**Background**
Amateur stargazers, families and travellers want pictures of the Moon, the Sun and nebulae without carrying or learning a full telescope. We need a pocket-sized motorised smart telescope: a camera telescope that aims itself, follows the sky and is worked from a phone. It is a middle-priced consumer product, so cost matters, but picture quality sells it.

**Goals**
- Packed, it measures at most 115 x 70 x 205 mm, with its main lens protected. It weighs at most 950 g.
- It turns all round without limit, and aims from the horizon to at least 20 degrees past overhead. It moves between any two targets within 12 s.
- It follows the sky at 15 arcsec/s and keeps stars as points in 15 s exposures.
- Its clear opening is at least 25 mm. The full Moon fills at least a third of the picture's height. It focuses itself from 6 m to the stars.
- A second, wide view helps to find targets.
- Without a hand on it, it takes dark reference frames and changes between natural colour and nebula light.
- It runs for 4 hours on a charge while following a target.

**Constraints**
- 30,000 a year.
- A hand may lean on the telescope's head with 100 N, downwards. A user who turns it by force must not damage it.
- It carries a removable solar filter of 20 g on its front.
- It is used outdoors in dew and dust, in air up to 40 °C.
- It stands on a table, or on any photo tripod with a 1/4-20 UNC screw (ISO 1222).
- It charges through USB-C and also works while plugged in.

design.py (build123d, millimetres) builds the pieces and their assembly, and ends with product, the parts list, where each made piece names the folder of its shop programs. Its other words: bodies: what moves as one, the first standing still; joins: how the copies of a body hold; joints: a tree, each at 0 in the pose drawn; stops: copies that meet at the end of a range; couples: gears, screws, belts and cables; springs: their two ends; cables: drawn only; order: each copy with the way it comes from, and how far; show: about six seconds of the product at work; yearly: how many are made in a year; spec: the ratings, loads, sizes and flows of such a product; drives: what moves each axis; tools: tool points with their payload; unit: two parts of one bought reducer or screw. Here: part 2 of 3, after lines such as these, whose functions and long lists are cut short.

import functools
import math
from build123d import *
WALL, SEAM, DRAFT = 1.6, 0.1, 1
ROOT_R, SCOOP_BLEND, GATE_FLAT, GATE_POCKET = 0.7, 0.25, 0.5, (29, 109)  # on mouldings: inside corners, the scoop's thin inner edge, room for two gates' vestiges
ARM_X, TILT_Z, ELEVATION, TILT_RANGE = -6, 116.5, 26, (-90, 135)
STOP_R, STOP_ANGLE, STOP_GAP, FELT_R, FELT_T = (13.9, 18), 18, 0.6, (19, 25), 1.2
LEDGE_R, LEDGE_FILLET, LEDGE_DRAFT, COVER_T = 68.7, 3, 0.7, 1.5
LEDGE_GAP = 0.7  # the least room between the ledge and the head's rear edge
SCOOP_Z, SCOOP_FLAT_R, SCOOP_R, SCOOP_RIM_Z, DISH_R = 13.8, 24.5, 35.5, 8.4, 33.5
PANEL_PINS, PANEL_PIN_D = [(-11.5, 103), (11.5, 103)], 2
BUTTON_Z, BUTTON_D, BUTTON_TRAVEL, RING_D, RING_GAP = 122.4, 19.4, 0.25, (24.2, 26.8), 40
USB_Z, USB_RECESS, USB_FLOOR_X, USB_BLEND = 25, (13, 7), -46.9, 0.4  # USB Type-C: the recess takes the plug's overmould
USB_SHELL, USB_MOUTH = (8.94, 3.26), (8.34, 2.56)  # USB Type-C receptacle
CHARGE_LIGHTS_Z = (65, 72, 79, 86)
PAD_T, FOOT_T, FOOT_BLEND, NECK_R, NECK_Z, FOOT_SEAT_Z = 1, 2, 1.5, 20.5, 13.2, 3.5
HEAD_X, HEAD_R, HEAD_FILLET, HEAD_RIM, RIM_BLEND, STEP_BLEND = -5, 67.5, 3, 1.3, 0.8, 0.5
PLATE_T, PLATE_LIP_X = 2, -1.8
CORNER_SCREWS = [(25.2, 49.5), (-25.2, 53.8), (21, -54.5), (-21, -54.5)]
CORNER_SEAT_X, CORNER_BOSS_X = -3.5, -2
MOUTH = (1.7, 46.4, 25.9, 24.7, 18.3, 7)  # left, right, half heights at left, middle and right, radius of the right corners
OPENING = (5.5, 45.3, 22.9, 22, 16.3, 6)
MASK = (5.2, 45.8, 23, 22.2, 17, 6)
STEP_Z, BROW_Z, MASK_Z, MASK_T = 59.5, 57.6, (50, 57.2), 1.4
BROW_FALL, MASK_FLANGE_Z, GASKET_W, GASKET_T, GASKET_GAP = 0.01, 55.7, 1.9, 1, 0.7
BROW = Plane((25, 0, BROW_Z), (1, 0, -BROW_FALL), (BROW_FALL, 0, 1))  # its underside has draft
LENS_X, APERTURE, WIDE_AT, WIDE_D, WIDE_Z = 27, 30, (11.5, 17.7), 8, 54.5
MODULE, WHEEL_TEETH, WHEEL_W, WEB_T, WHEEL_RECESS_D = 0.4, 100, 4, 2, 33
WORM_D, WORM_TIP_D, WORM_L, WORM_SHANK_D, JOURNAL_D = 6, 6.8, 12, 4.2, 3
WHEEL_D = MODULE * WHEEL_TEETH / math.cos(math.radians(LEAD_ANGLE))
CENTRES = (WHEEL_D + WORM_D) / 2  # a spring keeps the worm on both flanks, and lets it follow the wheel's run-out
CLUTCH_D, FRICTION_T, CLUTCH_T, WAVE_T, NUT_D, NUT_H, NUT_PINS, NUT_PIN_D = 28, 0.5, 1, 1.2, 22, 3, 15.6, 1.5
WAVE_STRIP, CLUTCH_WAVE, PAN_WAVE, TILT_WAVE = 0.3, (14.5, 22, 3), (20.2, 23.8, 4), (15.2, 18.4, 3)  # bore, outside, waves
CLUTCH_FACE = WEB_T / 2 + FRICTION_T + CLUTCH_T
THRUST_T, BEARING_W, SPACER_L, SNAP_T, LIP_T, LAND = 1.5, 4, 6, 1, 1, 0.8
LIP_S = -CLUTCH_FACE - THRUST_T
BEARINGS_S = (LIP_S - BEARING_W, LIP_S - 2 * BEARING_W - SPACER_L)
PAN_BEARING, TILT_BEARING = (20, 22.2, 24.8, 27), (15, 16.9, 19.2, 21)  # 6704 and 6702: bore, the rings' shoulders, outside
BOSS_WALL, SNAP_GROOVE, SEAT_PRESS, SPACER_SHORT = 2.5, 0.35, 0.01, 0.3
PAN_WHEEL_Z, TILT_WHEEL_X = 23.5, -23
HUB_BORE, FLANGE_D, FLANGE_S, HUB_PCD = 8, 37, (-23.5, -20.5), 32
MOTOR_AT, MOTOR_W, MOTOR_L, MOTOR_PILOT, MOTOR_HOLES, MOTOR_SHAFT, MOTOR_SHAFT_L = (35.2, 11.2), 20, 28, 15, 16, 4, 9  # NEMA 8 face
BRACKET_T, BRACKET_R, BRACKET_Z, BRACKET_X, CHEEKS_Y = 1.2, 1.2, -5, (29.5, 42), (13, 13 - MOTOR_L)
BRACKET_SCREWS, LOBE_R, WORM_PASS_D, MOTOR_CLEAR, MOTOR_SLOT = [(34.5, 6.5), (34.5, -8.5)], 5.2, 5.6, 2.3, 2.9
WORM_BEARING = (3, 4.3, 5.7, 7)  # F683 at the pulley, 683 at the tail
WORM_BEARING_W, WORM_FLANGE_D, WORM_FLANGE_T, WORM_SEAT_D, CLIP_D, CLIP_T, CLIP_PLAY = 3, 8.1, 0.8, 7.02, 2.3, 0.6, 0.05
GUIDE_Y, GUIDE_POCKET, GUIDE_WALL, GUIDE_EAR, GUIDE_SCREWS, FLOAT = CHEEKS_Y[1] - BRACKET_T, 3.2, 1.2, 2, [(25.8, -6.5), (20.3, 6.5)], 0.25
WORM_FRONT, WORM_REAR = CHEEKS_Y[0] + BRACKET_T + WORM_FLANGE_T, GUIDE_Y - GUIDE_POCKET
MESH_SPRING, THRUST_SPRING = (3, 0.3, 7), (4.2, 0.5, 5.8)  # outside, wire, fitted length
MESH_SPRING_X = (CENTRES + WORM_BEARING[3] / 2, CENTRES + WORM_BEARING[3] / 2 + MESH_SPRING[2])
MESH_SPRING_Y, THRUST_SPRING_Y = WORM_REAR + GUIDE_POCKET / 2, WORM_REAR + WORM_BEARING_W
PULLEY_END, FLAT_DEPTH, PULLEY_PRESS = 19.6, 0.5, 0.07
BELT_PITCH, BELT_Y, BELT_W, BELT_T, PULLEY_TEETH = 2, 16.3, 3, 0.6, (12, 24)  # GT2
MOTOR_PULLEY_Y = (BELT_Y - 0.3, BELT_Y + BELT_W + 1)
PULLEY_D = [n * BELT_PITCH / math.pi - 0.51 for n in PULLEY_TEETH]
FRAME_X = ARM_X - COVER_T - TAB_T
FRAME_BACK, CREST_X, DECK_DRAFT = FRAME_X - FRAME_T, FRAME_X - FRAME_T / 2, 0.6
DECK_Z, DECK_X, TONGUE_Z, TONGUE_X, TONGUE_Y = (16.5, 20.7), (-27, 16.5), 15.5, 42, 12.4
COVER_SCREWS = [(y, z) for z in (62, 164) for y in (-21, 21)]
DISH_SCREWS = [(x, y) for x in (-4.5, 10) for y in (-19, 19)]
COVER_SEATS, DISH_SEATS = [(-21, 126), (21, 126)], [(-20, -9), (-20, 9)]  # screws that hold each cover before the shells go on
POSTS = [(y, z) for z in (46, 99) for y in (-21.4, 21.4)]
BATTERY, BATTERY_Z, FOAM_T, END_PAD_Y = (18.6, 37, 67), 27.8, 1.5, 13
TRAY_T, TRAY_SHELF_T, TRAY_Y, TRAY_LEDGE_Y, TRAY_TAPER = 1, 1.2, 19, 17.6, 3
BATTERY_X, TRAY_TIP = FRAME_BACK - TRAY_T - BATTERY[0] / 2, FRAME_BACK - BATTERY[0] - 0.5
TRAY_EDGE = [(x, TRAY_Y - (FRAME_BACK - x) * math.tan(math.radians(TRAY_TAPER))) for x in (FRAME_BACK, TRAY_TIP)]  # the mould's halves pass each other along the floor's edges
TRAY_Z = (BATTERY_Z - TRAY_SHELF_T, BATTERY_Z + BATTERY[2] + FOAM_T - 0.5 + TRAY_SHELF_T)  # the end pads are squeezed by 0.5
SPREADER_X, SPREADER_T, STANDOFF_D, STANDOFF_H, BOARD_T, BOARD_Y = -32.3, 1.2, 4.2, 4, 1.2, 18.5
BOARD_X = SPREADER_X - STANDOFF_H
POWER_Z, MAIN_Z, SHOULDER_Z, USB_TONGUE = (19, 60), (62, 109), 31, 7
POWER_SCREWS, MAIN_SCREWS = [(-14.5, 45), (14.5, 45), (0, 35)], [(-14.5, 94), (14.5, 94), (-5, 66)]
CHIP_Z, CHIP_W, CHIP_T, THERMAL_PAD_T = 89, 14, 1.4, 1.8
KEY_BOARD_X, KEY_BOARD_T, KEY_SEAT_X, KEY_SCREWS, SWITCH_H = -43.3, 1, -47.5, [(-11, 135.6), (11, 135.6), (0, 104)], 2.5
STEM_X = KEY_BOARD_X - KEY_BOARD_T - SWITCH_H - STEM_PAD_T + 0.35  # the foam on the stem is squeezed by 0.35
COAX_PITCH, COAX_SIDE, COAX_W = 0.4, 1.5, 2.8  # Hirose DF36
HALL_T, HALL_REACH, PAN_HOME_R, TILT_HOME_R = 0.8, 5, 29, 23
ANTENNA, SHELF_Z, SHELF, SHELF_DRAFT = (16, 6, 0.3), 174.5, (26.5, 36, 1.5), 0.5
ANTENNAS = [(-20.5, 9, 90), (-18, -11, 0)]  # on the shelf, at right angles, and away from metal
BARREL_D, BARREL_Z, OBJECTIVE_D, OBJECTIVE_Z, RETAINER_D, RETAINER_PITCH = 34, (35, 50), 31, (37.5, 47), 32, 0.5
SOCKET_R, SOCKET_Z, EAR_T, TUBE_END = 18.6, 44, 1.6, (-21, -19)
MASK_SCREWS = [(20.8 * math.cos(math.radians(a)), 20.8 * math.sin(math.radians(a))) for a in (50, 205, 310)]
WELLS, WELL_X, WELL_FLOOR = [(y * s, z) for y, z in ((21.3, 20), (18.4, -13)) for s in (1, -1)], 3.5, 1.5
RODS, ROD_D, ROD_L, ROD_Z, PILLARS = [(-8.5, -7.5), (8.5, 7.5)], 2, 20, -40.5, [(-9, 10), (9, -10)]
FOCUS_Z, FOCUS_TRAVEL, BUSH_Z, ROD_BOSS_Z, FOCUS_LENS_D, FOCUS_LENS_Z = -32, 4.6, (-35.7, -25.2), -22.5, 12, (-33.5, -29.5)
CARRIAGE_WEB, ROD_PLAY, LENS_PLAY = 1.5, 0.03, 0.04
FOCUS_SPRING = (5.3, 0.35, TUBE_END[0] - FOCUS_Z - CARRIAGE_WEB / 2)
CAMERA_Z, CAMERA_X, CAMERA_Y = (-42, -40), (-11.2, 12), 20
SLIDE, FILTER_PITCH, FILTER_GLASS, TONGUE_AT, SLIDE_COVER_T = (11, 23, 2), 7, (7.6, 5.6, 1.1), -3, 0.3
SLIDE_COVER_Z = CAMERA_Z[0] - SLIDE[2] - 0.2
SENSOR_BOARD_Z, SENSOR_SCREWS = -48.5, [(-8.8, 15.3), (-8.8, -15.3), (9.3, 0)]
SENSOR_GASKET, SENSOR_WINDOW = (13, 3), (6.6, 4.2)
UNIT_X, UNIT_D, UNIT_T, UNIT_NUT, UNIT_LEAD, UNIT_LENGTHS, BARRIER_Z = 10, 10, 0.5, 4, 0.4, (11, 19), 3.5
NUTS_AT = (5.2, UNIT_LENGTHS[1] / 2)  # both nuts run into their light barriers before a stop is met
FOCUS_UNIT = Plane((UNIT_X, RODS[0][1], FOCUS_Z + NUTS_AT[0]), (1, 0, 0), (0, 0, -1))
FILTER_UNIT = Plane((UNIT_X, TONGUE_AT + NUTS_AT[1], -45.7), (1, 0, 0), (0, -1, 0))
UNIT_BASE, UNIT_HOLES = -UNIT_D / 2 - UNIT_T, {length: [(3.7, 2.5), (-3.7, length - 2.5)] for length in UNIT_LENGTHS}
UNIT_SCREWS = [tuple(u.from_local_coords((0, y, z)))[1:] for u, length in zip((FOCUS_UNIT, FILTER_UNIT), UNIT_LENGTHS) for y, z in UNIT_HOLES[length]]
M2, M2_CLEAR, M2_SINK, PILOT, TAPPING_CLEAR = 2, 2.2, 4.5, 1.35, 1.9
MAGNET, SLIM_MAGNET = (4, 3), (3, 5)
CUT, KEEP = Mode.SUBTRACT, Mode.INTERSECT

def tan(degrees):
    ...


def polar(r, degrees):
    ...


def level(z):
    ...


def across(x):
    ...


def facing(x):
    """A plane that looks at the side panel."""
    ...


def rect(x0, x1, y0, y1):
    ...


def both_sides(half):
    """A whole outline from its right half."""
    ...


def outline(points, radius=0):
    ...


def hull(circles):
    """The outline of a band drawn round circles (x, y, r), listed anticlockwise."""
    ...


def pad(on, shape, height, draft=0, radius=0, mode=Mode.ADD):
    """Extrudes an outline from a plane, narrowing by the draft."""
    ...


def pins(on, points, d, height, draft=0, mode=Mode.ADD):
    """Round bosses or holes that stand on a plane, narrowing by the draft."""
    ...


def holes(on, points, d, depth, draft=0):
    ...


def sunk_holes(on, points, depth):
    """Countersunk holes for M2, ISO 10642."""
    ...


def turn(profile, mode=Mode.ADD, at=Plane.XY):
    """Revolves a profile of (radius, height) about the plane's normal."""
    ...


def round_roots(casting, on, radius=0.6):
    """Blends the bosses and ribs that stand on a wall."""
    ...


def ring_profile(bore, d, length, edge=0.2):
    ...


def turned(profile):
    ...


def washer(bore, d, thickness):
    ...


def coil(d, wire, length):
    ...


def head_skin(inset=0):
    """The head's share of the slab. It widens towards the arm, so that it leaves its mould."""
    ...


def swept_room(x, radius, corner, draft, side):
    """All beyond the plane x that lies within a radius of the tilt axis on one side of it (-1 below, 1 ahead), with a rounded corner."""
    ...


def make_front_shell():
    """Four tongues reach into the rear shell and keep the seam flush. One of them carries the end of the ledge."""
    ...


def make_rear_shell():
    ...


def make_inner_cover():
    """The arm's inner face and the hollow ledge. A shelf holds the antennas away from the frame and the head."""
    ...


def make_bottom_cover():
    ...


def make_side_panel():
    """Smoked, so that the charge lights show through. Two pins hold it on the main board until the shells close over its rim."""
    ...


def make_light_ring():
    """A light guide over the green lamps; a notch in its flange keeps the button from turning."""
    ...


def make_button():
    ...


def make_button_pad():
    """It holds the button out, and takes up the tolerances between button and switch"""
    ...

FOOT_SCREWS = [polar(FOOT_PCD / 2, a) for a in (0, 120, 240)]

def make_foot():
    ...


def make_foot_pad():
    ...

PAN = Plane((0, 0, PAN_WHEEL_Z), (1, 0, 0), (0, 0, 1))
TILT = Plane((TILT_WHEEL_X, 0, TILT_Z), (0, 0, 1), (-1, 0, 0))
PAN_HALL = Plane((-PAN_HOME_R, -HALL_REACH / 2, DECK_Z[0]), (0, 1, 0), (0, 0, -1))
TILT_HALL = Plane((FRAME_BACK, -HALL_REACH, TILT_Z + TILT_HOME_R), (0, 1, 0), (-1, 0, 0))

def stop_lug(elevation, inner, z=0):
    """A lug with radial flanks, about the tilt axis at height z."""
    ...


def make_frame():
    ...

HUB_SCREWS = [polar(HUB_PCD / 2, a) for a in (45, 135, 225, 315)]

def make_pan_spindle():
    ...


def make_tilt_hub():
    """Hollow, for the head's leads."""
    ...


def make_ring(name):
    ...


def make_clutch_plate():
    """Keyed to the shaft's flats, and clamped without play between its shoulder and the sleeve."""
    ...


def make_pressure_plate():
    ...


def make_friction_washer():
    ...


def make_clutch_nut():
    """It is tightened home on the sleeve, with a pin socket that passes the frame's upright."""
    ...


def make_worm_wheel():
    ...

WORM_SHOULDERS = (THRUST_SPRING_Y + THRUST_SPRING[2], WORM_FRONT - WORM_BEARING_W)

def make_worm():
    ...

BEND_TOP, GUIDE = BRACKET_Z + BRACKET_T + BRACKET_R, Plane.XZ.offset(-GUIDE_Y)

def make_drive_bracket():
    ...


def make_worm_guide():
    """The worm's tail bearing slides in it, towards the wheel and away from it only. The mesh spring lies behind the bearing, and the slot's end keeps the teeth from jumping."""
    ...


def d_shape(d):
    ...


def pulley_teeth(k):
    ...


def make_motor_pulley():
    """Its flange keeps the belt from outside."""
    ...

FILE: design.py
def make_worm_pulley():
    """Its flange keeps the belt from inside, and its nose bears on the bearing."""
    flange, rim = BELT_Y - 1, PULLEY_D[1] / 2 - 2
    with BuildPart() as pulley:
        pins(level(WORM_FRONT), [(0, 0)], WORM_BEARING[1] + 0.6, flange - WORM_FRONT)
        pins(level(flange), [(0, 0)], PULLEY_D[1] + 1.8, 0.9)
        pad(level(flange + 0.9), pulley_teeth(1), PULLEY_END - flange - 0.9)
        turn([(2.9, flange + 1.4), (rim - 0.1, flange + 1.4), (rim, PULLEY_END), (2.8, PULLEY_END)], CUT)
        holes(level(WORM_FRONT), [(0, 0)], JOURNAL_D, 0.7)
        pad(level(WORM_FRONT), d_shape(JOURNAL_D - PULLEY_PRESS), 6, mode=CUT)
    return pulley.part


def make_mesh_spring():
    """Its 2.2 N on the tail bearing press the worm into the wheel with 4.7 N."""
    return coil(*MESH_SPRING)


def make_thrust_spring():
    """It turns with the worm, and its 8 N take the end play out of both bearings."""
    return coil(*THRUST_SPRING)


# ---------------------------------------------------------------- boards and their carrier
SPREADER_OUTLINE = both_sides([(5, SHOULDER_Z - 0.5), (BOARD_Y, SHOULDER_Z + 2), (BOARD_Y, 41), (24, 43), (24, 49), (BOARD_Y, 51), (BOARD_Y, 94), (24, 96), (24, 102), (BOARD_Y, 104), (BOARD_Y - 3, MAIN_Z[1] - 1)])
POWER_OUTLINE = both_sides([(USB_TONGUE, POWER_Z[0]), (USB_TONGUE, SHOULDER_Z), (BOARD_Y, SHOULDER_Z), (BOARD_Y, POWER_Z[1])])
MAIN_OUTLINE = rect(-BOARD_Y, BOARD_Y, *MAIN_Z)
KEY_OUTLINE = both_sides([(6.5, CHARGE_LIGHTS_Z[0] - 3), (6.5, 106), (15, 112), (15, 138.6)])
SENSOR_OUTLINE = rect(CAMERA_X[0], CAMERA_X[1], -18, 18)


def plate(points, radius, thickness, *drilled):
    with BuildPart(mode=Mode.PRIVATE) as flat:
        pad(Plane.XY, points, thickness, radius=radius)
        for places, d in drilled:
            holes(Plane.XY, places, d, thickness)
    return flat.part


def make_heat_spreader():
    return plate(SPREADER_OUTLINE, 1.5, SPREADER_T, (POSTS, M2_CLEAR + 0.1), (POWER_SCREWS + MAIN_SCREWS, STANDOFF_D))


def make_power_board():
    return plate(POWER_OUTLINE, 1, BOARD_T, (POWER_SCREWS, 2.7))


def make_main_board():
    return plate(MAIN_OUTLINE, 1, BOARD_T, (MAIN_SCREWS, 2.7), (PANEL_PINS, PANEL_PIN_D))


def make_button_board():
    return plate(KEY_OUTLINE, 1, KEY_BOARD_T, (KEY_SCREWS, TAPPING_CLEAR))


def make_sensor_board():
    return plate(SENSOR_OUTLINE, 1, BOARD_T, (SENSOR_SCREWS, TAPPING_CLEAR))


def make_thermal_pad():
    return plate(rect(-CHIP_W / 2, CHIP_W / 2, -CHIP_W / 2, CHIP_W / 2), 1, THERMAL_PAD_T)


def make_battery_foam():
    return plate(rect(-17, 17, -31.5, 31.5), 2, FOAM_T)


def make_end_pad():
    return plate(rect(-6, 6, -4, 4), 1, FOAM_T)


def make_battery_tray():
    """It keeps the cells off the frame and the pan clutch: a floor on the frame's ledges, with a foot on the deck under each cell; two saddles; and an ear for each end pad."""
    (t, w, h), (low, high), wall = BATTERY, TRAY_Z, across(FRAME_BACK - TRAY_T)
    fall, deck = (FRAME_BACK - TRAY_TIP) * tan(DECK_DRAFT), DECK_Z[1] - (CREST_X - TRAY_TIP) * tan(DECK_DRAFT)
    with BuildPart(mode=Mode.PRIVATE) as saddles:
        for z in (BATTERY_Z + 8, BATTERY_Z + h - 10):
            pad(wall, rect(-w / 2, w / 2, z, z + TRAY_T), -6, 0.6)
        pad(level(low), hull([(BATTERY_X, side * (w - t) / 2, t / 2 + 0.05) for side in (-1, 1)]), high - low, mode=CUT)
    with BuildPart() as tray:
        loft([(across(x) * outline(rect(-y, y, low - d, BATTERY_Z - d))).face() for (x, y), d in zip(TRAY_EDGE, (0, fall))], ruled=True)
        pad(across(FRAME_BACK), both_sides([(w / 2, low + 0.2), (w / 2, high), (END_PAD_Y - 5, high), (END_PAD_Y - 8, BATTERY_Z + h)]), -TRAY_T)
        for side in (1, -1):
            pad(across(TRAY_TIP), rect(side * 7.4, side * 8.6, deck, low + 0.3), -WHEEL_D / 2 - TRAY_TIP, DECK_DRAFT)
            pad(across(FRAME_BACK), rect(side * (END_PAD_Y - 5), side * TRAY_Y, high - TRAY_SHELF_T, high), 1 - t, 0.6)
        add(saddles.part)
    return tray.part


def make_felt_ring():
    with BuildPart() as ring:
        turn(rect(*FELT_R, 0, FELT_T))
    return ring.part


# ---------------------------------------------------------------- head
def window(sizes, grow=0):
    """The D-shaped outline of the front: straight at the arm, bowed on the other three sides."""
    left, right, near, middle, far, corner = sizes
    left, right, near, middle, far = left - grow, right + grow, near + grow, middle + grow, far + grow
    with BuildSketch(mode=Mode.PRIVATE) as sketch:
        with BuildLine():
            for side in (1, -1):
                ThreePointArc((left, side * near), (25, side * middle), (right - 0.8, side * far))
            ThreePointArc((right - 0.8, far), (right, 0), (right - 0.8, -far))
            Line((left, near), (left, -near))
        make_face()
        fillet(sketch.vertices().group_by(Axis.X)[-1], corner + grow)
        fillet(sketch.vertices().group_by(Axis.X)[0], 3 + grow)
    return sketch.sketch


def flare(sizes, z0, z1, grow0, grow1, mode=Mode.ADD):
    loft([(level(z) * window(sizes, grow)).face() for z, grow in ((z0, grow0), (z1, grow1))], ruled=True, mode=mode)


@functools.cache
def head_sweep(depth=0, beyond=0):
    """The arched front, with its rounded edge at the arm or beyond it."""
    return swept_room(HEAD_X + depth - beyond, HEAD_R - depth, HEAD_FILLET - depth, 0, 1)


def make_head_shell():
    with BuildPart(mode=Mode.PRIVATE) as room:
        pad(BROW, rect(-40, 40, -35, 35), -130)
        add(head_skin(WALL), mode=KEEP)
        pins(across(CORNER_BOSS_X), CORNER_SCREWS, 3.4, 50, -0.7, CUT)
        for y, z in CORNER_SCREWS:
            pad(across(CORNER_BOSS_X), rect(y, y + math.copysign(8, y), z - 1.1, z + 1.1), 50, -0.7, mode=CUT)
    with BuildPart(mode=Mode.PRIVATE) as rebate:
        pad(across(HEAD_X + PLATE_T), rect(-35, 35, -70, 70), -3)
        pad(across(PLATE_LIP_X + SEAM), rect(-35, 35, BROW_Z - 0.4, 70), -3)
        add(head_skin(HEAD_RIM), mode=KEEP)
    with BuildPart() as shell:
        add(head_skin())
        add(head_sweep(0, 6), mode=KEEP)
        fillet(shell.faces().filter_by(GeomType.CYLINDER)[0].edges().sort_by(SortBy.LENGTH)[-1], RIM_BLEND)
        add(head_sweep(), mode=KEEP)
        # the rear edge at the arm is bevelled to pass the ledge's fillet
        add(swept_room(ARM_X + LEDGE_GAP, LEDGE_R - LEDGE_GAP, LEDGE_FILLET - LEDGE_GAP, 0, -1), mode=KEEP)
        add(room.part, mode=CUT)
        add(rebate.part, mode=CUT)
        flare(MOUTH, STEP_Z, HEAD_R + 1, 0, 0.7, CUT)  # takes the solar filter
        fillet(shell.faces().filter_by(lambda f: f.geom_type == GeomType.CYLINDER and f.inner_wires())[0].inner_wires()[0].edges(), RIM_BLEND)
        flare(OPENING, BROW_Z - 1, STEP_Z + 1, -0.1, 0.1, CUT)
        fillet(shell.faces().filter_by(level(STEP_Z)).filter_by(lambda f: f.inner_wires()).sort_by(Axis.Z)[-1].inner_wires()[0].edges(), STEP_BLEND)
        holes(across(CORNER_BOSS_X), CORNER_SCREWS, PILOT, 6)
    return shell.part


HOME_MAGNET, MAGNET_X = (0, -TILT_HOME_R), -3.4


@functools.cache
def side_plate_casting():
    inner, flange_x = HEAD_X + PLATE_T, TILT_WHEEL_X - FLANGE_S[1]
    with BuildPart(mode=Mode.PRIVATE) as blank:
        pad(across(HEAD_X - 1), rect(-35, 35, -70, 70), PLATE_LIP_X - HEAD_X + 1)
        add(head_sweep(), mode=KEEP)
        add(head_sweep(PLATE_T), mode=CUT)
        add(head_skin(HEAD_RIM + SEAM), mode=KEEP)
        holes(across(HEAD_X), CORNER_SCREWS, 4, CORNER_SEAT_X - HEAD_X, 4)
        holes(across(HEAD_X), CORNER_SCREWS, 4.5, 0.4, 45)
        # bosses and ribs
        pins(across(inner), CORNER_SCREWS, 4.4, CORNER_BOSS_X - inner, 5)
        pins(across(inner), [(0, 0)], FLANGE_D + 3.4, 2, 3)
        pins(across(inner), WELLS, 6.2, WELL_X - inner, 2)
        pins(across(inner), UNIT_SCREWS, 4.8, UNIT_X + UNIT_BASE - inner, 2)
        for a, b in (UNIT_SCREWS[:2], UNIT_SCREWS[2:]):
            pad(across(inner), hull([(*a, 1.1), (*b, 1.1)]), UNIT_X + UNIT_BASE - inner, 2)
        pins(across(inner), [HOME_MAGNET], 7.4, 2.6, 3)
        for y in (-9, 9):
            pad(across(inner), rect(y - 0.9, y + 0.9, 17, 52), 1.8, 3)
        round_roots(blank, across(inner))
        pad(across(HEAD_X), stop_lug(90, STOP_R[0]), FRAME_X + STOP_GAP - HEAD_X, DRAFT)
        holes(across(inner + 2), [(0, 0)], FLANGE_D + 0.25, flange_x - inner - 2, 3)
        holes(across(HEAD_X), [(0, 0)], TILT_BEARING[3] + 2 * BOSS_WALL + 1, 4, 3)
        holes(across(MAGNET_X + 3), [HOME_MAGNET], 4.35, -3, 3)
    return blank.part


def make_side_plate():
    with BuildPart() as side:
        add(side_plate_casting())
        holes(across(HEAD_X), CORNER_SCREWS, TAPPING_CLEAR, 4)
        sunk_holes(across(HEAD_X), HUB_SCREWS, 3)
        holes(across(WELL_X), WELLS, M2, -5.8)
        holes(across(UNIT_X + UNIT_BASE), UNIT_SCREWS, 1.6, -5.8)
    return side.part


MASK_RIM = BROW.offset(-GASKET_GAP)
FILTER_MAGNETS = {size: [(x, side * y, round(BROW_Z - GASKET_GAP - BROW_FALL * (x - BROW.origin.X), 1) - 0.1) for side in (1, -1)] for size, x, y in ((MAGNET, 2.9, 10), (SLIM_MAGNET, 40.5, 20.1))}


def make_front_mask():
    """A matt black tray round both lenses. It clamps the lens barrel, and its flange carries the gasket and the solar filter's four magnets."""
    (back, rim), lens = MASK_Z, [(LENS_X, 0)]
    screws = [(LENS_X + x, y) for x, y in MASK_SCREWS]
    with BuildPart(mode=Mode.PRIVATE) as tray:
        flare(MASK, back + MASK_T, rim + 1, -1.3, -0.95, Mode.ADD)
        pad(level(back), rect(0, WIDE_AT[0] + 5.1, WIDE_AT[1] - 5.1, 30), WIDE_Z + 1 - back, 2, 5, CUT)
        fillet(tray.faces().sort_by(Axis.Z)[0].edges(), ROOT_R)  # a sharp corner would crack
    with BuildPart() as mask:
        flare(MASK, back, rim, -0.3, 0)
        pad(level(MASK_FLANGE_Z), window(MASK, GASKET_W), rim - MASK_FLANGE_Z)
        round_roots(mask, level(MASK_FLANGE_Z), ROOT_R)
        for (d, length), places in FILTER_MAGNETS.items():
            seats, top = [p[:2] for p in places], places[0][2]
            pins(level(MASK_FLANGE_Z), seats, d + 2, rim - MASK_FLANGE_Z)
            pins(level(MASK_FLANGE_Z), seats, d + 2, top - length - 1 - MASK_FLANGE_Z, 0.6)
            holes(level(rim), seats, d + 0.2, top - length - rim, 0.6)
        pad(MASK_RIM, rect(-40, 40, -35, 35), 2, mode=CUT)
        add(tray.part, mode=CUT)
        holes(level(back), lens, RETAINER_D + 0.4, MASK_T, -30)
        pins(level(back), screws, 3.8, SOCKET_Z - back, DRAFT)
        holes(level(SOCKET_Z), screws, PILOT, 5.5)
        holes(level(back), [WIDE_AT], WIDE_D + 0.2, WIDE_Z - back, 0.6)
        holes(level(WIDE_Z), [WIDE_AT], 5, 1, -35)
    return mask.part


def make_mask_gasket():
    """Closed-cell foam. The shell's brow wedges onto it, and shuts dew, dust and daylight out of the head"""
    with BuildPart() as gasket:
        pad(Plane.XY, window(MASK, GASKET_W), GASKET_T)
        pad(Plane.XY, window(MASK, -0.1), GASKET_T, mode=CUT)
    return gasket.part


# ---------------------------------------------------------------- optics
BARREL_BORE = [(RETAINER_D / 2, BARREL_Z[1]), (RETAINER_D / 2, OBJECTIVE_Z[1] - 1.2), (OBJECTIVE_D / 2 + 0.04, OBJECTIVE_Z[1] - 1.2), (OBJECTIVE_D / 2 + 0.04, OBJECTIVE_Z[0]), (APERTURE / 2 - 0.2, OBJECTIVE_Z[0]), (APERTURE / 2 - 0.2, BARREL_Z[0])]
BARREL_OUTSIDE = [(BARREL_D / 2 - 0.4, BARREL_Z[0]), (BARREL_D / 2, BARREL_Z[0] + 0.4), (BARREL_D / 2, BARREL_Z[1])]
RETAINER_L, RETAINER_SLOT = 2.8, (2, 0.6)


def make_lens_barrel():
    with BuildPart() as barrel:
        turn(BARREL_OUTSIDE + BARREL_BORE)
    return barrel.part


def make_retaining_ring():
    with BuildPart() as ring:
        turn(ring_profile(APERTURE, RETAINER_D, RETAINER_L))
        pad(level(RETAINER_L), rect(-RETAINER_D, RETAINER_D, -RETAINER_SLOT[0] / 2, RETAINER_SLOT[0] / 2), -RETAINER_SLOT[1], mode=CUT)  # for a ring spanner
    return ring.part


def make_optical_frame():
    """A cone with stepped baffles, on four screw wells."""
    (end, flange), shoulder, web = TUBE_END, BARREL_Z[0], 1.6
    steps = [(14.9 - 1.29 * k - 0.12 * low, shoulder - 9 * (k + low)) for k in range(6) for low in (0, 1)]
    bore = [(0, SOCKET_Z), (BARREL_D / 2 + 0.35, SOCKET_Z), (BARREL_D / 2 + 0.15, SOCKET_Z - 0.6), (BARREL_D / 2 + 0.07, shoulder)] + steps + [(6.6, flange), (6.6, end), (0, end)]
    with BuildPart() as frame:
        turn([(0, SOCKET_Z), (SOCKET_R, SOCKET_Z), (SOCKET_R, shoulder - 1.2), (16.9, shoulder - 3), (9.6, flange), (0, flange)])
        pad(level(end), hull([(*RODS[1], 2.6), (0, 0, 11.4), (*PILLARS[0], 2.6), (*RODS[0], 2.8), (0, -0.1, 11.3), (*PILLARS[1], 2.6)]), flange - end)
        pad(across(web / 2), both_sides([(10, flange - 1), (18.5, flange + 1), (21.5, -13), (24, 20), (17.5, shoulder)]), -web)
        fillet([edge for cone in frame.faces().filter_by(GeomType.CONE).filter_by_position(Axis.Z, flange, shoulder - 3) for edge in cone.edges() if edge.geom_type != GeomType.LINE], ROOT_R)
        pins(across(web / 2), WELLS, 7.8, WELL_X - LENS_X - web / 2, 0.8)
        fillet(frame.edges(Select.NEW).filter_by(GeomType.CIRCLE).filter_by(across(-web / 2)), ROOT_R)
        for x, y in MASK_SCREWS:
            pad(level(SOCKET_Z), hull([(x, y, 2.3), (x * 0.6, y * 0.6, 5)]), -EAR_T)
        holes(across(web / 2), WELLS, 5.2, WELL_X + WELL_FLOOR - LENS_X - web / 2, 0.8)
        holes(across(WELL_X - LENS_X), WELLS, M2_CLEAR, WELL_FLOOR)
        pins(level(end), RODS, 4.4, ROD_BOSS_Z - end, DRAFT)
        holes(level(ROD_BOSS_Z), RODS, ROD_D + 0.05, ROD_Z + ROD_L - ROD_BOSS_Z)
        pins(level(end), PILLARS, 4.2, CAMERA_Z[1] - end, 0.7)
        holes(level(CAMERA_Z[1]), PILLARS, PILOT, 6)
        holes(level(SOCKET_Z), MASK_SCREWS, TAPPING_CLEAR, -EAR_T)
        turn(bore, CUT)
    return frame.part


NUT_FORK_X = UNIT_X + 3.4 - LENS_X
FORK_ROOT, FORK_END = ([share * v for v in RODS[1]] for share in (0.97, 1.4))


def carriage_moulding():
    """A long bush on one rod, a fork on the other, and a tongue for the lead screw's nut."""
    web, snout, r, mouth = level(FOCUS_Z - CARRIAGE_WEB / 2), TUBE_END[0] - FOCUS_TRAVEL / 2, FOCUS_LENS_D / 2, FOCUS_LENS_Z[0] - 0.5
    with BuildPart(mode=Mode.PRIVATE) as carriage:
        pad(web, hull([(*RODS[0], 2.8), (0, 0, r + 1.4)]), CARRIAGE_WEB)
        pad(web, hull([(*RODS[1], 2.4), (0, 0, r + 1.4)]), CARRIAGE_WEB)
        pad(web, rect(NUT_FORK_X, RODS[0][0], RODS[0][1] - 1.6, RODS[0][1] + 1.6), CARRIAGE_WEB)
        turn([(0, mouth), (r + 1.45, mouth), (r + 1.5, FOCUS_Z), (r + 1.35, snout), (0, snout)])
        for end in BUSH_Z:
            pins(level(FOCUS_Z), RODS[:1], 4.4, end - FOCUS_Z, 0.6)
        turn([(0, mouth), (r + 0.4, mouth), (r - 0.15, mouth + 0.6), (r - 0.2, FOCUS_LENS_Z[1]), (r - 0.5, FOCUS_LENS_Z[1]), (r + 0.2, snout), (0, snout)], CUT)
    return carriage.part


def make_focus_carriage():
    """Lens seat, bush and fork are cut in one set-up: the lens stands square within 0.2 degrees."""
    with BuildPart() as carriage:
        add(carriage_moulding())
        holes(level(FOCUS_LENS_Z[1]), [(0, 0)], FOCUS_LENS_D + LENS_PLAY, BUSH_Z[0] - FOCUS_LENS_Z[1])
        holes(level(BUSH_Z[0]), RODS[:1], ROD_D + ROD_PLAY, BUSH_Z[1] - BUSH_Z[0])
        pad(level(FOCUS_Z - CARRIAGE_WEB), hull([(*p, (ROD_D + ROD_PLAY) / 2) for p in (FORK_ROOT, FORK_END)]), 2 * CARRIAGE_WEB, mode=CUT)
    return carriage.part

def make_focus_spring():
    return coil(*FOCUS_SPRING)


def make_camera_plate():
    """It ends the rods, guides the filter slide and carries the sensor board."""
    (back, front), rail, reach = CAMERA_Z, SLIDE[0] / 2 + 0.1, SLIDE[1] / 2 + FILTER_PITCH
    with BuildPart() as camera:
        pad(level(back), rect(*CAMERA_X, -CAMERA_Y, CAMERA_Y), front - back, radius=2)
        pad(level(back), rect(-rail - 1.2, rail + 1.2, -reach - 1.2, reach + 1.2), SLIDE_COVER_Z - back)
        pad(level(back), rect(-rail, rail, -reach, reach), -3, mode=CUT)
        pad(level(back - 0.9), rect(-rail - 2, 0, TONGUE_AT - FILTER_PITCH - 1.3, TONGUE_AT + FILTER_PITCH + 1.3), -3, mode=CUT)
        pins(level(back), PILLARS, 4.4, SLIDE_COVER_Z - back)
        for x, y in PILLARS + SENSOR_SCREWS:
            pad(level(back), rect(x, math.copysign(rail + 0.5, x), y - 1.3, y + 1.3), SLIDE_COVER_Z - back)
        pins(level(back), SENSOR_SCREWS, 3.7, SENSOR_BOARD_Z - back, DRAFT)
        pins(level(front), RODS, 4.4, BUSH_Z[0] - FOCUS_TRAVEL / 2 - front, DRAFT)
        holes(level(ROD_Z), RODS, ROD_D + 0.05, 3)
        holes(level(front), PILLARS, TAPPING_CLEAR + 0.1, -5)
        holes(level(SENSOR_BOARD_Z), SENSOR_SCREWS, PILOT, 6.2)
        pad(level(front), rect(-4.5, 4.5, -3.4, 3.4), back - front, 8, 1, CUT)
    return camera.part


def make_filter_slide():
    """Dark, broadband and dual-band, in that order."""
    (w, length, t), (gw, gl, gt), top = SLIDE, FILTER_GLASS, CAMERA_Z[0]
    with BuildPart() as slide:
        pad(level(top), rect(-w / 2, w / 2, -length / 2, length / 2), -t, radius=0.8)
        pad(level(top - 1), rect(NUT_FORK_X, 0, TONGUE_AT - 0.75, TONGUE_AT + 0.75), 1 - t)
        pad(level(top - 1), rect(NUT_FORK_X, -w / 2 - 2, TONGUE_AT - 0.75, TONGUE_AT + 0.75), -3)
        for y in (0, FILTER_PITCH):
            pad(level(top - t), rect(-gw / 2 - 0.1, gw / 2 + 0.1, y - gl / 2 - 0.1, y + gl / 2 + 0.1), gt + 0.15, mode=CUT)
            pad(level(top), rect(-gw / 2 + 0.4, gw / 2 - 0.4, y - gl / 2 + 0.4, y + gl / 2 - 0.4), -t, radius=0.5, mode=CUT)
    return slide.part


SLIDE_COVER_HALF = [(6.6, -12.6), (PILLARS[1][0] + 2.3, -12.6), (PILLARS[1][0] + 2.3, -7.4), (6.6, -7.4), (6.6, 18)]
SLIDE_COVER_OUTLINE = [(6.6, -18)] + SLIDE_COVER_HALF + [(-6.6, 18)] + [(-x, -y) for x, y in SLIDE_COVER_HALF]
SLIDE_COVER_WINDOW = rect(-3.8, 3.8, -2.6, 2.6)


def make_slide_cover():
    with BuildPart() as cover:
        add(plate(SLIDE_COVER_OUTLINE, 0.6, SLIDE_COVER_T, (PILLARS, TAPPING_CLEAR)))
        pad(Plane.XY, SLIDE_COVER_WINDOW, SLIDE_COVER_T, radius=0.6, mode=CUT)
    return cover.part


def make_sensor_gasket():
    """Black foam, squeezed by a third between the slide cover and the sensor's rim: light reaches the sensor through the filter only."""
    (w, t), (a, b) = SENSOR_GASKET, SENSOR_WINDOW
    with BuildPart() as gasket:
        pad(Plane.XY, rect(-w / 2, w / 2, -w / 2, w / 2), t, radius=1.5)
        pad(Plane.XY, rect(-a / 2, a / 2, -b / 2, b / 2), t, radius=0.6, mode=CUT)
    return gasket.part


# ---------------------------------------------------------------- bought parts
def cross_recess(z, d):
    for a, b in ((0.55, 0.11), (0.11, 0.55)):
        pad(level(z), rect(-a * d, a * d, -b * d, b * d), -0.4 * d, mode=CUT)


def make_pan_screw(d, length, head_d, head_h, tapping=False):
    """ISO 7045, or a screw for plastics."""
    tip = [(0.1 * d, -length), (d / 2, 0.8 * d - length)] if tapping else [(0.38 * d, -length), (d / 2, 0.12 * d - length)]
    with BuildPart() as screw:
        turn([(0, -length), *tip, (d / 2, 0), (head_d / 2, 0), (head_d / 2, 0.5 * head_h), (0.43 * head_d, 0.8 * head_h), (0.3 * head_d, head_h), (0, head_h)])
        cross_recess(head_h, d)
    return screw.part


def make_sunk_screw(length=6):
    with BuildPart() as screw:
        turn([(0, -length), (0.8, -length), (M2 / 2, 0.2 - length), (M2 / 2, -1.24), (2.24, 0), (0, 0)])
        with BuildSketch():
            RegularPolygon(0.65, 6, major_radius=False)
        extrude(amount=-0.85, mode=CUT)
    return screw.part


def make_inner_ring(bearing, width=BEARING_W):
    return turned(ring_profile(bearing[0], bearing[1], width, 0.1))


def make_outer_ring(bearing, width=BEARING_W, flange=False):
    inner, shoulder, r = bearing[1] / 2 + 0.05, bearing[2] / 2, bearing[3] / 2
    top = [(r, width - WORM_FLANGE_T), (WORM_FLANGE_D / 2, width - WORM_FLANGE_T), (WORM_FLANGE_D / 2, width)] if flange else [(r, width - 0.1), (r - 0.1, width)]
    return turned([(inner, 0.3), (shoulder, 0.3), (shoulder, 0), (r - 0.1, 0), (r, 0.1), *top, (shoulder, width), (shoulder, width - 0.3), (inner, width - 0.3)])


def make_snap_ring(bearing):
    with BuildPart() as ring:
        turn(rect(bearing[2] / 2 - 0.2, bearing[3] / 2 + SNAP_GROOVE, 0, SNAP_T))
        pad(Plane.XY, rect(0, bearing[3], -2, 2), SNAP_T, mode=CUT)
    return ring.part


def make_e_clip():
    with BuildPart() as clip:
        turn(rect(CLIP_D / 2, 3, 0, CLIP_T))
        pad(Plane.XY, [(0, -0.95), (4, -1.1), (4, 1.1), (0, 0.95)], CLIP_T, mode=CUT)
    return clip.part


def make_stepper():
    w, corner = MOTOR_W / 2, 2
    octagon = lambda c: both_sides([(w - c, -w), (w, c - w), (w, w - c), (w - c, w)])
    with BuildPart() as motor:
        pad(Plane.XY, octagon(corner), -6)
        pad(level(-6), octagon(corner + 1), 12 - MOTOR_L)
        pad(level(-MOTOR_L), octagon(corner), 6)
        pins(Plane.XY, [(0, 0)], MOTOR_PILOT, 1.5)
        pad(across(-w), rect(-5.5, 1.5, 1 - MOTOR_L, 5 - MOTOR_L), -2.5)  # keyed plug
        holes(level(1.5), [(0, 0)], MOTOR_SHAFT + 0.1, -MOTOR_L)
        for start, end in MOTOR_TAPS:
            holes(level(start), MOTOR_THREADS, M2, end - start)
    return motor.part


MOTOR_THREADS = [(a * MOTOR_HOLES / 2, b * MOTOR_HOLES / 2) for a, b in ((1, 1), (-1, -1), (1, -1), (-1, 1))]
MOTOR_TAPS = [(0, -3.6), (-MOTOR_L, 3.6 - MOTOR_L)]


def make_stepper_rotor():
    shoulder = MOTOR_PULLEY_Y[0] - CHEEKS_Y[0]
    with BuildPart() as rotor:
        pins(level(shoulder), [(0, 0)], MOTOR_SHAFT, -MOTOR_L)
        pad(level(shoulder), d_shape(MOTOR_SHAFT), MOTOR_SHAFT_L - shoulder)
    return rotor.part


def make_push_on_ring():
    r = MOTOR_SHAFT / 2 - 0.02
    with BuildPart() as ring:
        turn([(4.85, 0), (4.85, 0.2), (3.7, 0.2), (r, 1.3), (r, 1.05), (3.6, 0)])
        for angle in (30, 90, 150):
            pad(Plane.XY.rotated((0, 0, angle)), rect(-3.5, 3.5, -0.25, 0.25), 1.3, mode=CUT)
    return ring.part


def make_wave_spring(sizes, height):
    """It is drawn 0.15 into both faces that it presses."""
    middle, rise = (height - WAVE_STRIP) / 2, (height - WAVE_STRIP) / 2 + 0.15
    edges = [Edge.make_spline([Vector(*polar(d / 2, a), middle + rise * math.cos(math.radians(sizes[2] * a))) for a in range(0, 360, 15)], periodic=True) for d in sizes[:2]]
    with BuildPart() as spring:
        extrude(Face.make_surface_from_curves(*edges), WAVE_STRIP, dir=(0, 0, 1))
    return spring.part


def make_grommet():
    """It grips the leads where they leave the hub, and keeps dust out of the head."""
    r = HUB_BORE / 2
    return turned([(1.6, -1), (r + 1.5, -1), (r + 1.5, 0), (r + 0.2, 0), (r + 0.2, 2.4), (r - 0.3, 3), (1.6, 3)])


def make_belt():
    band = lambda t: hull([(*MOTOR_AT, PULLEY_D[0] / 2 + t), (CENTRES, 0, PULLEY_D[1] / 2 + t)])
    with BuildPart() as belt:
        pad(Plane.XZ.offset(-BELT_Y), band(BELT_T), -BELT_W)
        pad(Plane.XZ.offset(-BELT_Y), band(0), -BELT_W, mode=CUT)
    return belt.part


def make_small_stepper(length):
    """A can-stack motor on a U frame, with the light barrier that marks home."""
    r = UNIT_D / 2
    with BuildPart() as motor:
        pins(Plane.XY, [(0, 0)], UNIT_D, -10)
        pad(across(UNIT_BASE), rect(-r - 0.3, r + 0.3, 0, length), UNIT_T)
        pad(Plane.XY, rect(-r, r, -r, r), UNIT_T)
        pad(level(length), rect(-r, 2.5, -r, r), -UNIT_T)
        pad(across(-r), rect(-r, -2.2, UNIT_T, BARRIER_Z), 4)
        pad(level(-3), rect(-2.5, 2.5, -r - 1.2, -r + 1), -4)  # keyed plug
        holes(level(-9), [(0, 0)], 2.1, length + 9)
        holes(across(UNIT_BASE), UNIT_HOLES[length], 1.7, UNIT_T)
    return motor.part


def make_lead_screw(length):
    return turned(rect(0, 1, -8.9, length))


def make_lead_nut():
    half = UNIT_NUT / 2
    with BuildPart() as nut:
        pad(level(-half), rect(-2, 5.5, -2, 2), UNIT_NUT)
        pad(level(-half), rect(0.1 - UNIT_D / 2, -2, -1.4, 1.4), UNIT_NUT)
        pad(level(0.75), rect(3.2, 7, -3, 3), -1.7, mode=CUT)
        holes(level(-half), [(0, 0)], 2.05, UNIT_NUT)
    return nut.part


def make_lens(d, z0, z1, rim, front, back):
    with BuildPart() as lens:
        with BuildSketch(Plane.XZ):
            with BuildLine():
                r = d / 2 - rim
                Polyline((r, z0), (d / 2, z0), (d / 2, z1), (r, z1))
                for z, sag in ((z1, front), (z0, back)):
                    TangentArc((0, z + sag), (r, z), tangent=(1, 0))
                Line((0, z0 + back), (0, z1 + front))
            make_face()
        revolve(axis=Axis.Z)
    return lens.part


def make_wide_camera():
    with BuildPart() as camera:
        turn([(0, -22), (WIDE_D / 2, -22), (WIDE_D / 2, 0), (2.4, 0), (1.9, -0.5), (1, -0.2), (0, -0.1)])
        pad(level(-22), rect(-4.5, 4.5, -4.5, 4.5), -5, radius=3.5)
    return camera.part


def make_battery():
    t, w, h = BATTERY
    with BuildPart() as pack:
        with BuildSketch():
            SlotOverall(w, t, rotation=90)
        extrude(amount=h)
        fillet(pack.edges().filter_by(Plane.XY), 1)
    return pack.part


def make_hall_switch():
    with BuildPart() as module:
        add(plate(rect(-2.4, HALL_REACH + 2.6, -2.4, 2.4), 0.5, HALL_T, ([(0, 0)], M2_CLEAR)))
        pad(level(HALL_T), rect(HALL_REACH - 0.8, HALL_REACH + 0.8, -1.5, 1.5), 1)
    return module.part


def make_usb_socket():
    height = BOARD_X - BOARD_T - USB_FLOOR_X - 0.15
    with BuildPart() as socket:
        pad(Plane.XY, rect(-USB_SHELL[0] / 2, USB_SHELL[0] / 2, -USB_SHELL[1] / 2, USB_SHELL[1] / 2), height, radius=1.4)
        pad(level(height), rect(-USB_MOUTH[0] / 2, USB_MOUTH[0] / 2, -USB_MOUTH[1] / 2, USB_MOUTH[1] / 2), -6.2, radius=1.1, mode=CUT)
        pad(level(height - 6.2), rect(-3.35, 3.35, -0.35, 0.35), 4.45)
    return socket.part


def make_switch():
    with BuildPart() as switch:
        pad(Plane.XY, rect(-2.6, 2.6, -2.6, 2.6), 1.6)
        holes(level(1.6), [(0, 0)], 2.1, -0.6 - BUTTON_TRAVEL)
    return switch.part


def make_socket(ways, pitch=1, depth=4.3, height=2.9, side=1.5):
    """A side-entry socket with its keyed plug in it; the lead leaves towards -Y."""
    half = (ways - 1) * pitch / 2
    with BuildPart() as socket:
        pad(Plane.XY, rect(-half - side, half + side, 0, depth), height)
        pad(level(0.4), rect(-half - 1, half + 1, -1.4, 0), height - 0.8)
        pad(level(0.4), rect(-0.5, 0.5, -1.4, 0), height - 0.4)
    return socket.part


def make_coax_socket(ways):
    """Its plug is pressed on from above, and passes lengthwise through a 3 mm hole; the lead leaves towards -Y."""
    half = (ways - 1) * COAX_PITCH / 2 + COAX_SIDE
    with BuildPart() as socket:
        pad(Plane.XY, rect(-half, half, -COAX_W / 2, COAX_W / 2), 0.7)
        pad(level(0.7), rect(0.4 - half, half - 0.4, -COAX_W / 2, COAX_W / 2 - 0.4), 0.8)
    return socket.part


def make_chip(w, length, t):
    return plate(rect(-w / 2, w / 2, -length / 2, length / 2), 0, t)


def make_pin(d, length, edge=0.2):
    return turned([(0, 0), (d / 2 - edge, 0), (d / 2, edge), (d / 2, length - edge), (d / 2 - edge, length), (0, length)])


# ---------------------------------------------------------------- places
HEAD = Pos(0, 0, TILT_Z) * Rot(90 - ELEVATION, 0, 0)
OPTICS = HEAD * Pos(LENS_X, 0, 0)
HUB = HEAD * Pos(0, 0, -TILT_Z) * TILT.location
AXES, SHAFTS, UNITS = [PAN.location, TILT.location], [PAN.location, HUB], [HEAD * FOCUS_UNIT.location, HEAD * FILTER_UNIT.location]
OVER = Rot(0, 180, 0)
BOARDS, BOARD_FACE = facing(BOARD_X).location, facing(BOARD_X - BOARD_T).location
KEY_BOARD, SENSOR_BOARD = facing(KEY_BOARD_X).location, OPTICS * Pos(0, 0, SENSOR_BOARD_Z - BOARD_T)
# Sockets: the middle of the mouth on the board, and the way that the lead leaves (0 is -Y)
POWER_SOCKETS = {"pan": (12.4, 32, 0), "link": (-12.2, 59, 180), "button": (0, 59, 180), "tilt": (12.2, 59, 180)}
LINK_SOCKET, WIDE_SOCKET = (-12.2, 79, 0), (-5.2, 106.4, 180)
SENSOR_SOCKETS = {"focus": (2.3, 11.5, 180), "filter": (2.3, -11.5, 0)}
BATTERY_SOCKET, KEY_SOCKET, TELE_SOCKETS, ANTENNA_SOCKETS = (-12.4, 32, 0), (0, 82, 180), [(5, 106.4, 180), (-8.6, 0, 270)], [(15, 87.6), (-15, 87.6)]
SHELF_TOP = Pos(ARM_X - COVER_T, 0, SHELF_Z) * Rot(0, -SHELF_DRAFT, 0)
ANTENNA_PLACES = [SHELF_TOP * Pos(x, y) * Rot(0, 0, turn_by) for x, y, turn_by in ANTENNAS]


def on(place, points):
    place = place.location if isinstance(place, Plane) else place
    return [place * Pos(*p) for p in points]


def along_worm(x, y, z, way=1):
    return Plane((x, y, z), (1, 0, 0), (0, way, 0)).location


def seated(board, socket, under=False):
    x, y, way = socket
    return board * Pos(x, y) * Rot(0, 0, way) * (OVER if under else Pos())


if __name__ == "__main__":
    sunk, m2x4, m2x5 = make_sunk_screw(), make_pan_screw(2, 4, 4, 1.6), make_pan_screw(2, 5, 4, 1.6)
    m25x4, m16x4 = make_pan_screw(2.5, 4, 5, 2.1), make_pan_screw(1.6, 4, 3.2, 1.3)
    tapping45, tapping6, tapping8 = (make_pan_screw(1.7, length, 3.2, 1.4, True) for length in (4.5, 6, 8))
    pan_inner, pan_outer, tilt_inner, tilt_outer = make_inner_ring(PAN_BEARING), make_outer_ring(PAN_BEARING), make_inner_ring(TILT_BEARING), make_outer_ring(TILT_BEARING)
    worm_inner, worm_outer = make_inner_ring(WORM_BEARING, WORM_BEARING_W), make_outer_ring(WORM_BEARING, WORM_BEARING_W, True)
    float_outer, guide, thrust_spring = make_outer_ring(WORM_BEARING, WORM_BEARING_W), make_worm_guide(), make_thrust_spring()
    clutch_plate, pressure_plate, sleeve, friction = make_clutch_plate(), make_pressure_plate(), make_ring("Clutch sleeve"), make_friction_washer()
    wheel, wave, nut = make_worm_wheel(), make_wave_spring(CLUTCH_WAVE, WAVE_T), make_clutch_nut()
    bracket, worm, clip, mesh_spring, belt = make_drive_bracket(), make_worm(), make_e_clip(), make_mesh_spring(), make_belt()
    stepper, rotor, motor_pulley, worm_pulley, hall = make_stepper(), make_stepper_rotor(), make_motor_pulley(), make_worm_pulley(), make_hall_switch()
    lead_nut, rod, magnet, slim_magnet = make_lead_nut(), make_pin(ROD_D, ROD_L), make_pin(*MAGNET), make_pin(*SLIM_MAGNET)
    push_on_ring, end_pad, standoff = make_push_on_ring(), make_end_pad(), washer(2.5, STANDOFF_D, STANDOFF_H)
    socket8, socket20, antenna, glass = make_socket(8), make_coax_socket(20), make_chip(*ANTENNA), make_chip(*FILTER_GLASS)
    worm_bearings, tail_bearings = ([a * along_worm(CENTRES, y, 0) for a in AXES] for y in (WORM_SHOULDERS[1], WORM_REAR))
    motors = [a * along_worm(MOTOR_AT[0], CHEEKS_Y[0], MOTOR_AT[1]) for a in AXES]
    switch = KEY_BOARD * Pos(0, BUTTON_Z, KEY_BOARD_T)
    glass_z = CAMERA_Z[0] - SLIDE[2] + 0.15
    assembly = Compound(children=[
        Pos() * make_foot(),  # Foot-1
        Pos() * make_foot_pad(),  # Foot pad-1
        Pos() * make_front_shell(),  # Front shell-1
        Pos() * make_rear_shell(),  # Rear shell-1
        Pos() * make_inner_cover(),  # Inner cover-1
        Pos() * make_bottom_cover(),  # Bottom cover-1
        Pos() * make_side_panel(),  # Side panel-1
        Pos() * make_light_ring(),  # Light ring-1
        Pos() * make_button(),  # Button-1
        across(STEM_X).location * Pos(0, BUTTON_Z) * make_button_pad(),  # Button pad-1
        Pos() * make_frame(),  # Frame-1
        across(ARM_X).location * Pos(0, TILT_Z) * make_felt_ring(),  # Felt ring-1
        # the two axes
        SHAFTS[0] * make_pan_spindle(),  # Pan spindle-1
        SHAFTS[1] * make_tilt_hub(),  # Tilt hub-1
        SHAFTS[1] * Pos(0, 0, FLANGE_S[0]) * make_grommet(),  # Grommet-1
        *[AXES[0] * Pos(0, 0, s) * pan_inner for s in BEARINGS_S],  # Pan bearing inner ring
        *[AXES[0] * Pos(0, 0, s) * pan_outer for s in BEARINGS_S],  # Pan bearing outer ring
        *[AXES[1] * Pos(0, 0, s) * tilt_inner for s in BEARINGS_S],  # Tilt bearing inner ring
        *[AXES[1] * Pos(0, 0, s) * tilt_outer for s in BEARINGS_S],  # Tilt bearing outer ring
        AXES[0] * Pos(0, 0, BEARINGS_S[1] + BEARING_W) * make_ring("Pan inner spacer"),  # Pan inner spacer-1
        AXES[0] * Pos(0, 0, BEARINGS_S[1] + BEARING_W) * make_ring("Pan outer spacer"),  # Pan outer spacer-1
        AXES[1] * Pos(0, 0, BEARINGS_S[1] + BEARING_W) * make_ring("Tilt inner spacer"),  # Tilt inner spacer-1
        AXES[1] * Pos(0, 0, BEARINGS_S[1] + BEARING_W) * make_ring("Tilt outer spacer"),  # Tilt outer spacer-1
        AXES[0] * Pos(0, 0, BEARINGS_S[1] - SNAP_T) * make_snap_ring(PAN_BEARING),  # Pan snap ring-1
        AXES[1] * Pos(0, 0, BEARINGS_S[1] - SNAP_T) * make_snap_ring(TILT_BEARING),  # Tilt snap ring-1
        SHAFTS[0] * Pos(0, 0, LIP_S) * make_wave_spring(PAN_WAVE, THRUST_T),  # Pan preload washer-1
        SHAFTS[1] * Pos(0, 0, LIP_S) * make_wave_spring(TILT_WAVE, THRUST_T),  # Tilt preload washer-1
        *[a * Pos(0, 0, -CLUTCH_FACE) * clutch_plate for a in SHAFTS],  # Clutch plate
        *[a * Pos(0, 0, CLUTCH_T - CLUTCH_FACE) * sleeve for a in SHAFTS],  # Clutch sleeve
        *[a * Pos(0, 0, CLUTCH_FACE - CLUTCH_T) * pressure_plate for a in SHAFTS],  # Pressure plate
        *[a * Pos(0, 0, s) * friction for a in SHAFTS for s in (-WEB_T / 2 - FRICTION_T, WEB_T / 2)],  # Friction washer
        *[a * wheel for a in AXES],  # Worm wheel
        *[a * Pos(0, 0, CLUTCH_FACE) * wave for a in SHAFTS],  # Wave washer
        *[a * Pos(0, 0, CLUTCH_FACE + WAVE_T) * nut for a in SHAFTS],  # Clutch nut
        *[a.location * hall for a in (PAN_HALL, TILT_HALL)],  # Home switch
        *[a * magnet for a in (Pos(-PAN_HOME_R, 0, 2), HEAD * across(MAGNET_X).location * Pos(*HOME_MAGNET))],  # Home magnet
        # their drives
        *[a * bracket for a in AXES],  # Drive bracket
        *[a * along_worm(CENTRES, 0, 0) * worm for a in AXES],  # Worm
        *[a * worm_inner for a in worm_bearings],  # Worm bearing inner ring
        *[a * worm_outer for a in worm_bearings],  # Worm bearing outer ring
        *[a * worm_inner for a in tail_bearings],  # Tail bearing inner ring
        *[a * float_outer for a in tail_bearings],  # Tail bearing outer ring
        *[a * guide for a in AXES],  # Worm guide
        *[a * along_worm(CENTRES, THRUST_SPRING_Y, 0) * thrust_spring for a in AXES],  # Thrust spring
        *[a * along_worm(CENTRES, PULLEY_END + CLIP_PLAY, 0) * clip for a in AXES],  # Worm clip
        *[a * along_worm(CENTRES, 0, 0) * worm_pulley for a in AXES],  # Worm pulley
        *[a * stepper for a in motors],  # Stepper
        *[a * rotor for a in motors],  # Stepper rotor
        *[a * Pos(0, 0, -CHEEKS_Y[0]) * motor_pulley for a in motors],  # Motor pulley
        *[a * Pos(0, 0, MOTOR_PULLEY_Y[1] - CHEEKS_Y[0]) * push_on_ring for a in motors],  # Push-on ring
        *[a * belt for a in AXES],  # Belt
        *[a * across(MESH_SPRING_X[0]).location * Pos(MESH_SPRING_Y, 0) * mesh_spring for a in AXES],  # Mesh spring
        # battery and boards
        Pos(BATTERY_X, 0, BATTERY_Z) * make_battery(),  # Battery-1
        Pos() * make_battery_tray(),  # Battery tray-1
        *[Pos(BATTERY_X, y, TRAY_Z[1] - TRAY_SHELF_T + 0.1 - FOAM_T) * end_pad for y in (-END_PAD_Y, END_PAD_Y)],  # End pad
        facing(SPREADER_X + FOAM_T).location * Pos(0, BATTERY_Z + 34.5) * make_battery_foam(),  # Battery foam-1
        facing(SPREADER_X).location * make_heat_spreader(),  # Heat spreader-1
        *[a * standoff for a in on(facing(SPREADER_X), POWER_SCREWS + MAIN_SCREWS)],  # Standoff
        BOARDS * make_power_board(),  # Power board-1
        BOARDS * make_main_board(),  # Main board-1
        BOARDS * Pos(0, CHIP_Z) * OVER * make_chip(CHIP_W, CHIP_W, CHIP_T),  # Image processor-1
        facing(SPREADER_X - SPREADER_T).location * Pos(0, CHIP_Z) * make_thermal_pad(),  # Thermal pad-1
        BOARD_FACE * Pos(0, USB_Z) * make_usb_socket(),  # USB socket-1
        seated(BOARD_FACE, BATTERY_SOCKET) * make_socket(3, 1.5, 6.1, 2, 2.6),  # Battery socket-1
        *[seated(BOARD_FACE, s) * socket8 for s in (*POWER_SOCKETS.values(), LINK_SOCKET)],  # Socket
        seated(KEY_BOARD, KEY_SOCKET, True) * socket8,  # Socket-6
        *[seated(SENSOR_BOARD, s, True) * socket8 for s in SENSOR_SOCKETS.values()],  # Socket
        *[a * socket20 for a in (seated(BOARD_FACE, TELE_SOCKETS[0]), seated(SENSOR_BOARD, TELE_SOCKETS[1], True))],  # Camera socket
        seated(BOARD_FACE, WIDE_SOCKET) * make_coax_socket(15),  # Wide socket-1
        KEY_BOARD * make_button_board(),  # Button board-1
        switch * make_switch(),  # Switch-1
        switch * Pos(0, 0, 1) * make_pin(2, SWITCH_H - 1),  # Switch plunger-1
        *[a * antenna for a in ANTENNA_PLACES],  # Antenna
        # head
        HEAD * make_head_shell(),  # Head shell-1
        HEAD * make_side_plate(),  # Side plate-1
        HEAD * make_front_mask(),  # Front mask-1
        HEAD * MASK_RIM.location * Pos(-BROW.origin.X, 0) * make_mask_gasket(),  # Mask gasket-1
        *[a * OVER * magnet for a in on(HEAD, FILTER_MAGNETS[MAGNET])],  # Filter magnet
        *[a * OVER * slim_magnet for a in on(HEAD, FILTER_MAGNETS[SLIM_MAGNET])],  # Slim magnet
        HEAD * Pos(*WIDE_AT, WIDE_Z) * make_wide_camera(),  # Wide camera-1
        OPTICS * make_optical_frame(),  # Optical frame-1
        OPTICS * make_lens_barrel(),  # Lens barrel-1
        OPTICS * make_lens(OBJECTIVE_D, *OBJECTIVE_Z, 0.7, 2.2, 0.6),  # Objective-1
        OPTICS * Pos(0, 0, OBJECTIVE_Z[1]) * make_retaining_ring(),  # Retaining ring-1
        *[a * rod for a in on(OPTICS * Pos(0, 0, ROD_Z), RODS)],  # Guide rod
        OPTICS * make_focus_carriage(),  # Focus carriage-1
        OPTICS * make_lens(FOCUS_LENS_D, *FOCUS_LENS_Z, 0.6, -0.6, 0.9),  # Focus lens-1
        OPTICS * Pos(*RODS[0], FOCUS_Z + CARRIAGE_WEB / 2) * make_focus_spring(),  # Focus spring-1
        OPTICS * make_camera_plate(),  # Camera plate-1
        OPTICS * make_filter_slide(),  # Filter slide-1
        OPTICS * Pos(0, 0, glass_z) * glass,  # Broadband filter-1
        OPTICS * Pos(0, FILTER_PITCH, glass_z) * glass,  # Dual band filter-1
        OPTICS * Pos(0, 0, SLIDE_COVER_Z - SLIDE_COVER_T) * make_slide_cover(),  # Slide cover-1
        OPTICS * Pos(0, 0, SLIDE_COVER_Z - SLIDE_COVER_T - SENSOR_GASKET[1]) * make_sensor_gasket(),  # Sensor gasket-1
        SENSOR_BOARD * make_sensor_board(),  # Sensor board-1
        SENSOR_BOARD * Pos(0, 0, BOARD_T) * make_chip(9, 9, 2),  # Image sensor-1
        UNITS[0] * make_small_stepper(UNIT_LENGTHS[0]),  # Focus stepper-1
        UNITS[0] * make_lead_screw(UNIT_LENGTHS[0]),  # Focus lead screw-1
        UNITS[0] * Pos(0, 0, NUTS_AT[0]) * lead_nut,  # Focus nut-1
        UNITS[1] * make_small_stepper(UNIT_LENGTHS[1]),  # Small stepper-1
        UNITS[1] * make_lead_screw(UNIT_LENGTHS[1]),  # Lead screw-1
        UNITS[1] * Pos(0, 0, NUTS_AT[1]) * lead_nut,  # Lead nut-1
        # screws
        *[a * OVER * sunk for a in on(level(PAD_T), FOOT_SCREWS)],  # Foot screw
        *[a * sunk for a in on(across(ARM_X), COVER_SCREWS)],  # Cover screw
        *[a * OVER * sunk for a in on(level(SCOOP_Z), DISH_SCREWS)],  # Cover screw
        *[a * sunk for a in on(across(ARM_X), COVER_SEATS)],  # Cover screw
        *[a * OVER * sunk for a in on(level(SCOOP_Z), DISH_SEATS)],  # Cover screw
        *[a * OVER * sunk for a in on(HEAD * across(HEAD_X).location, HUB_SCREWS)],  # Hub screw
        *[a * m2x4 for axis in AXES for a in on(axis * Pos(0, 0, BRACKET_Z + BRACKET_T), BRACKET_SCREWS)],  # Bracket screw
        *[a * m2x4 for motor in motors for a in on(motor * Pos(0, 0, BRACKET_T), MOTOR_THREADS[:2])],  # Motor screw
        *[motor * Pos(*MOTOR_THREADS[1], -MOTOR_L - BRACKET_T) * OVER * m2x4 for motor in motors],  # Motor screw
        *[a * m2x4 for axis in AXES for a in on(axis * GUIDE.offset(GUIDE_EAR).location, GUIDE_SCREWS)],  # Guide screw
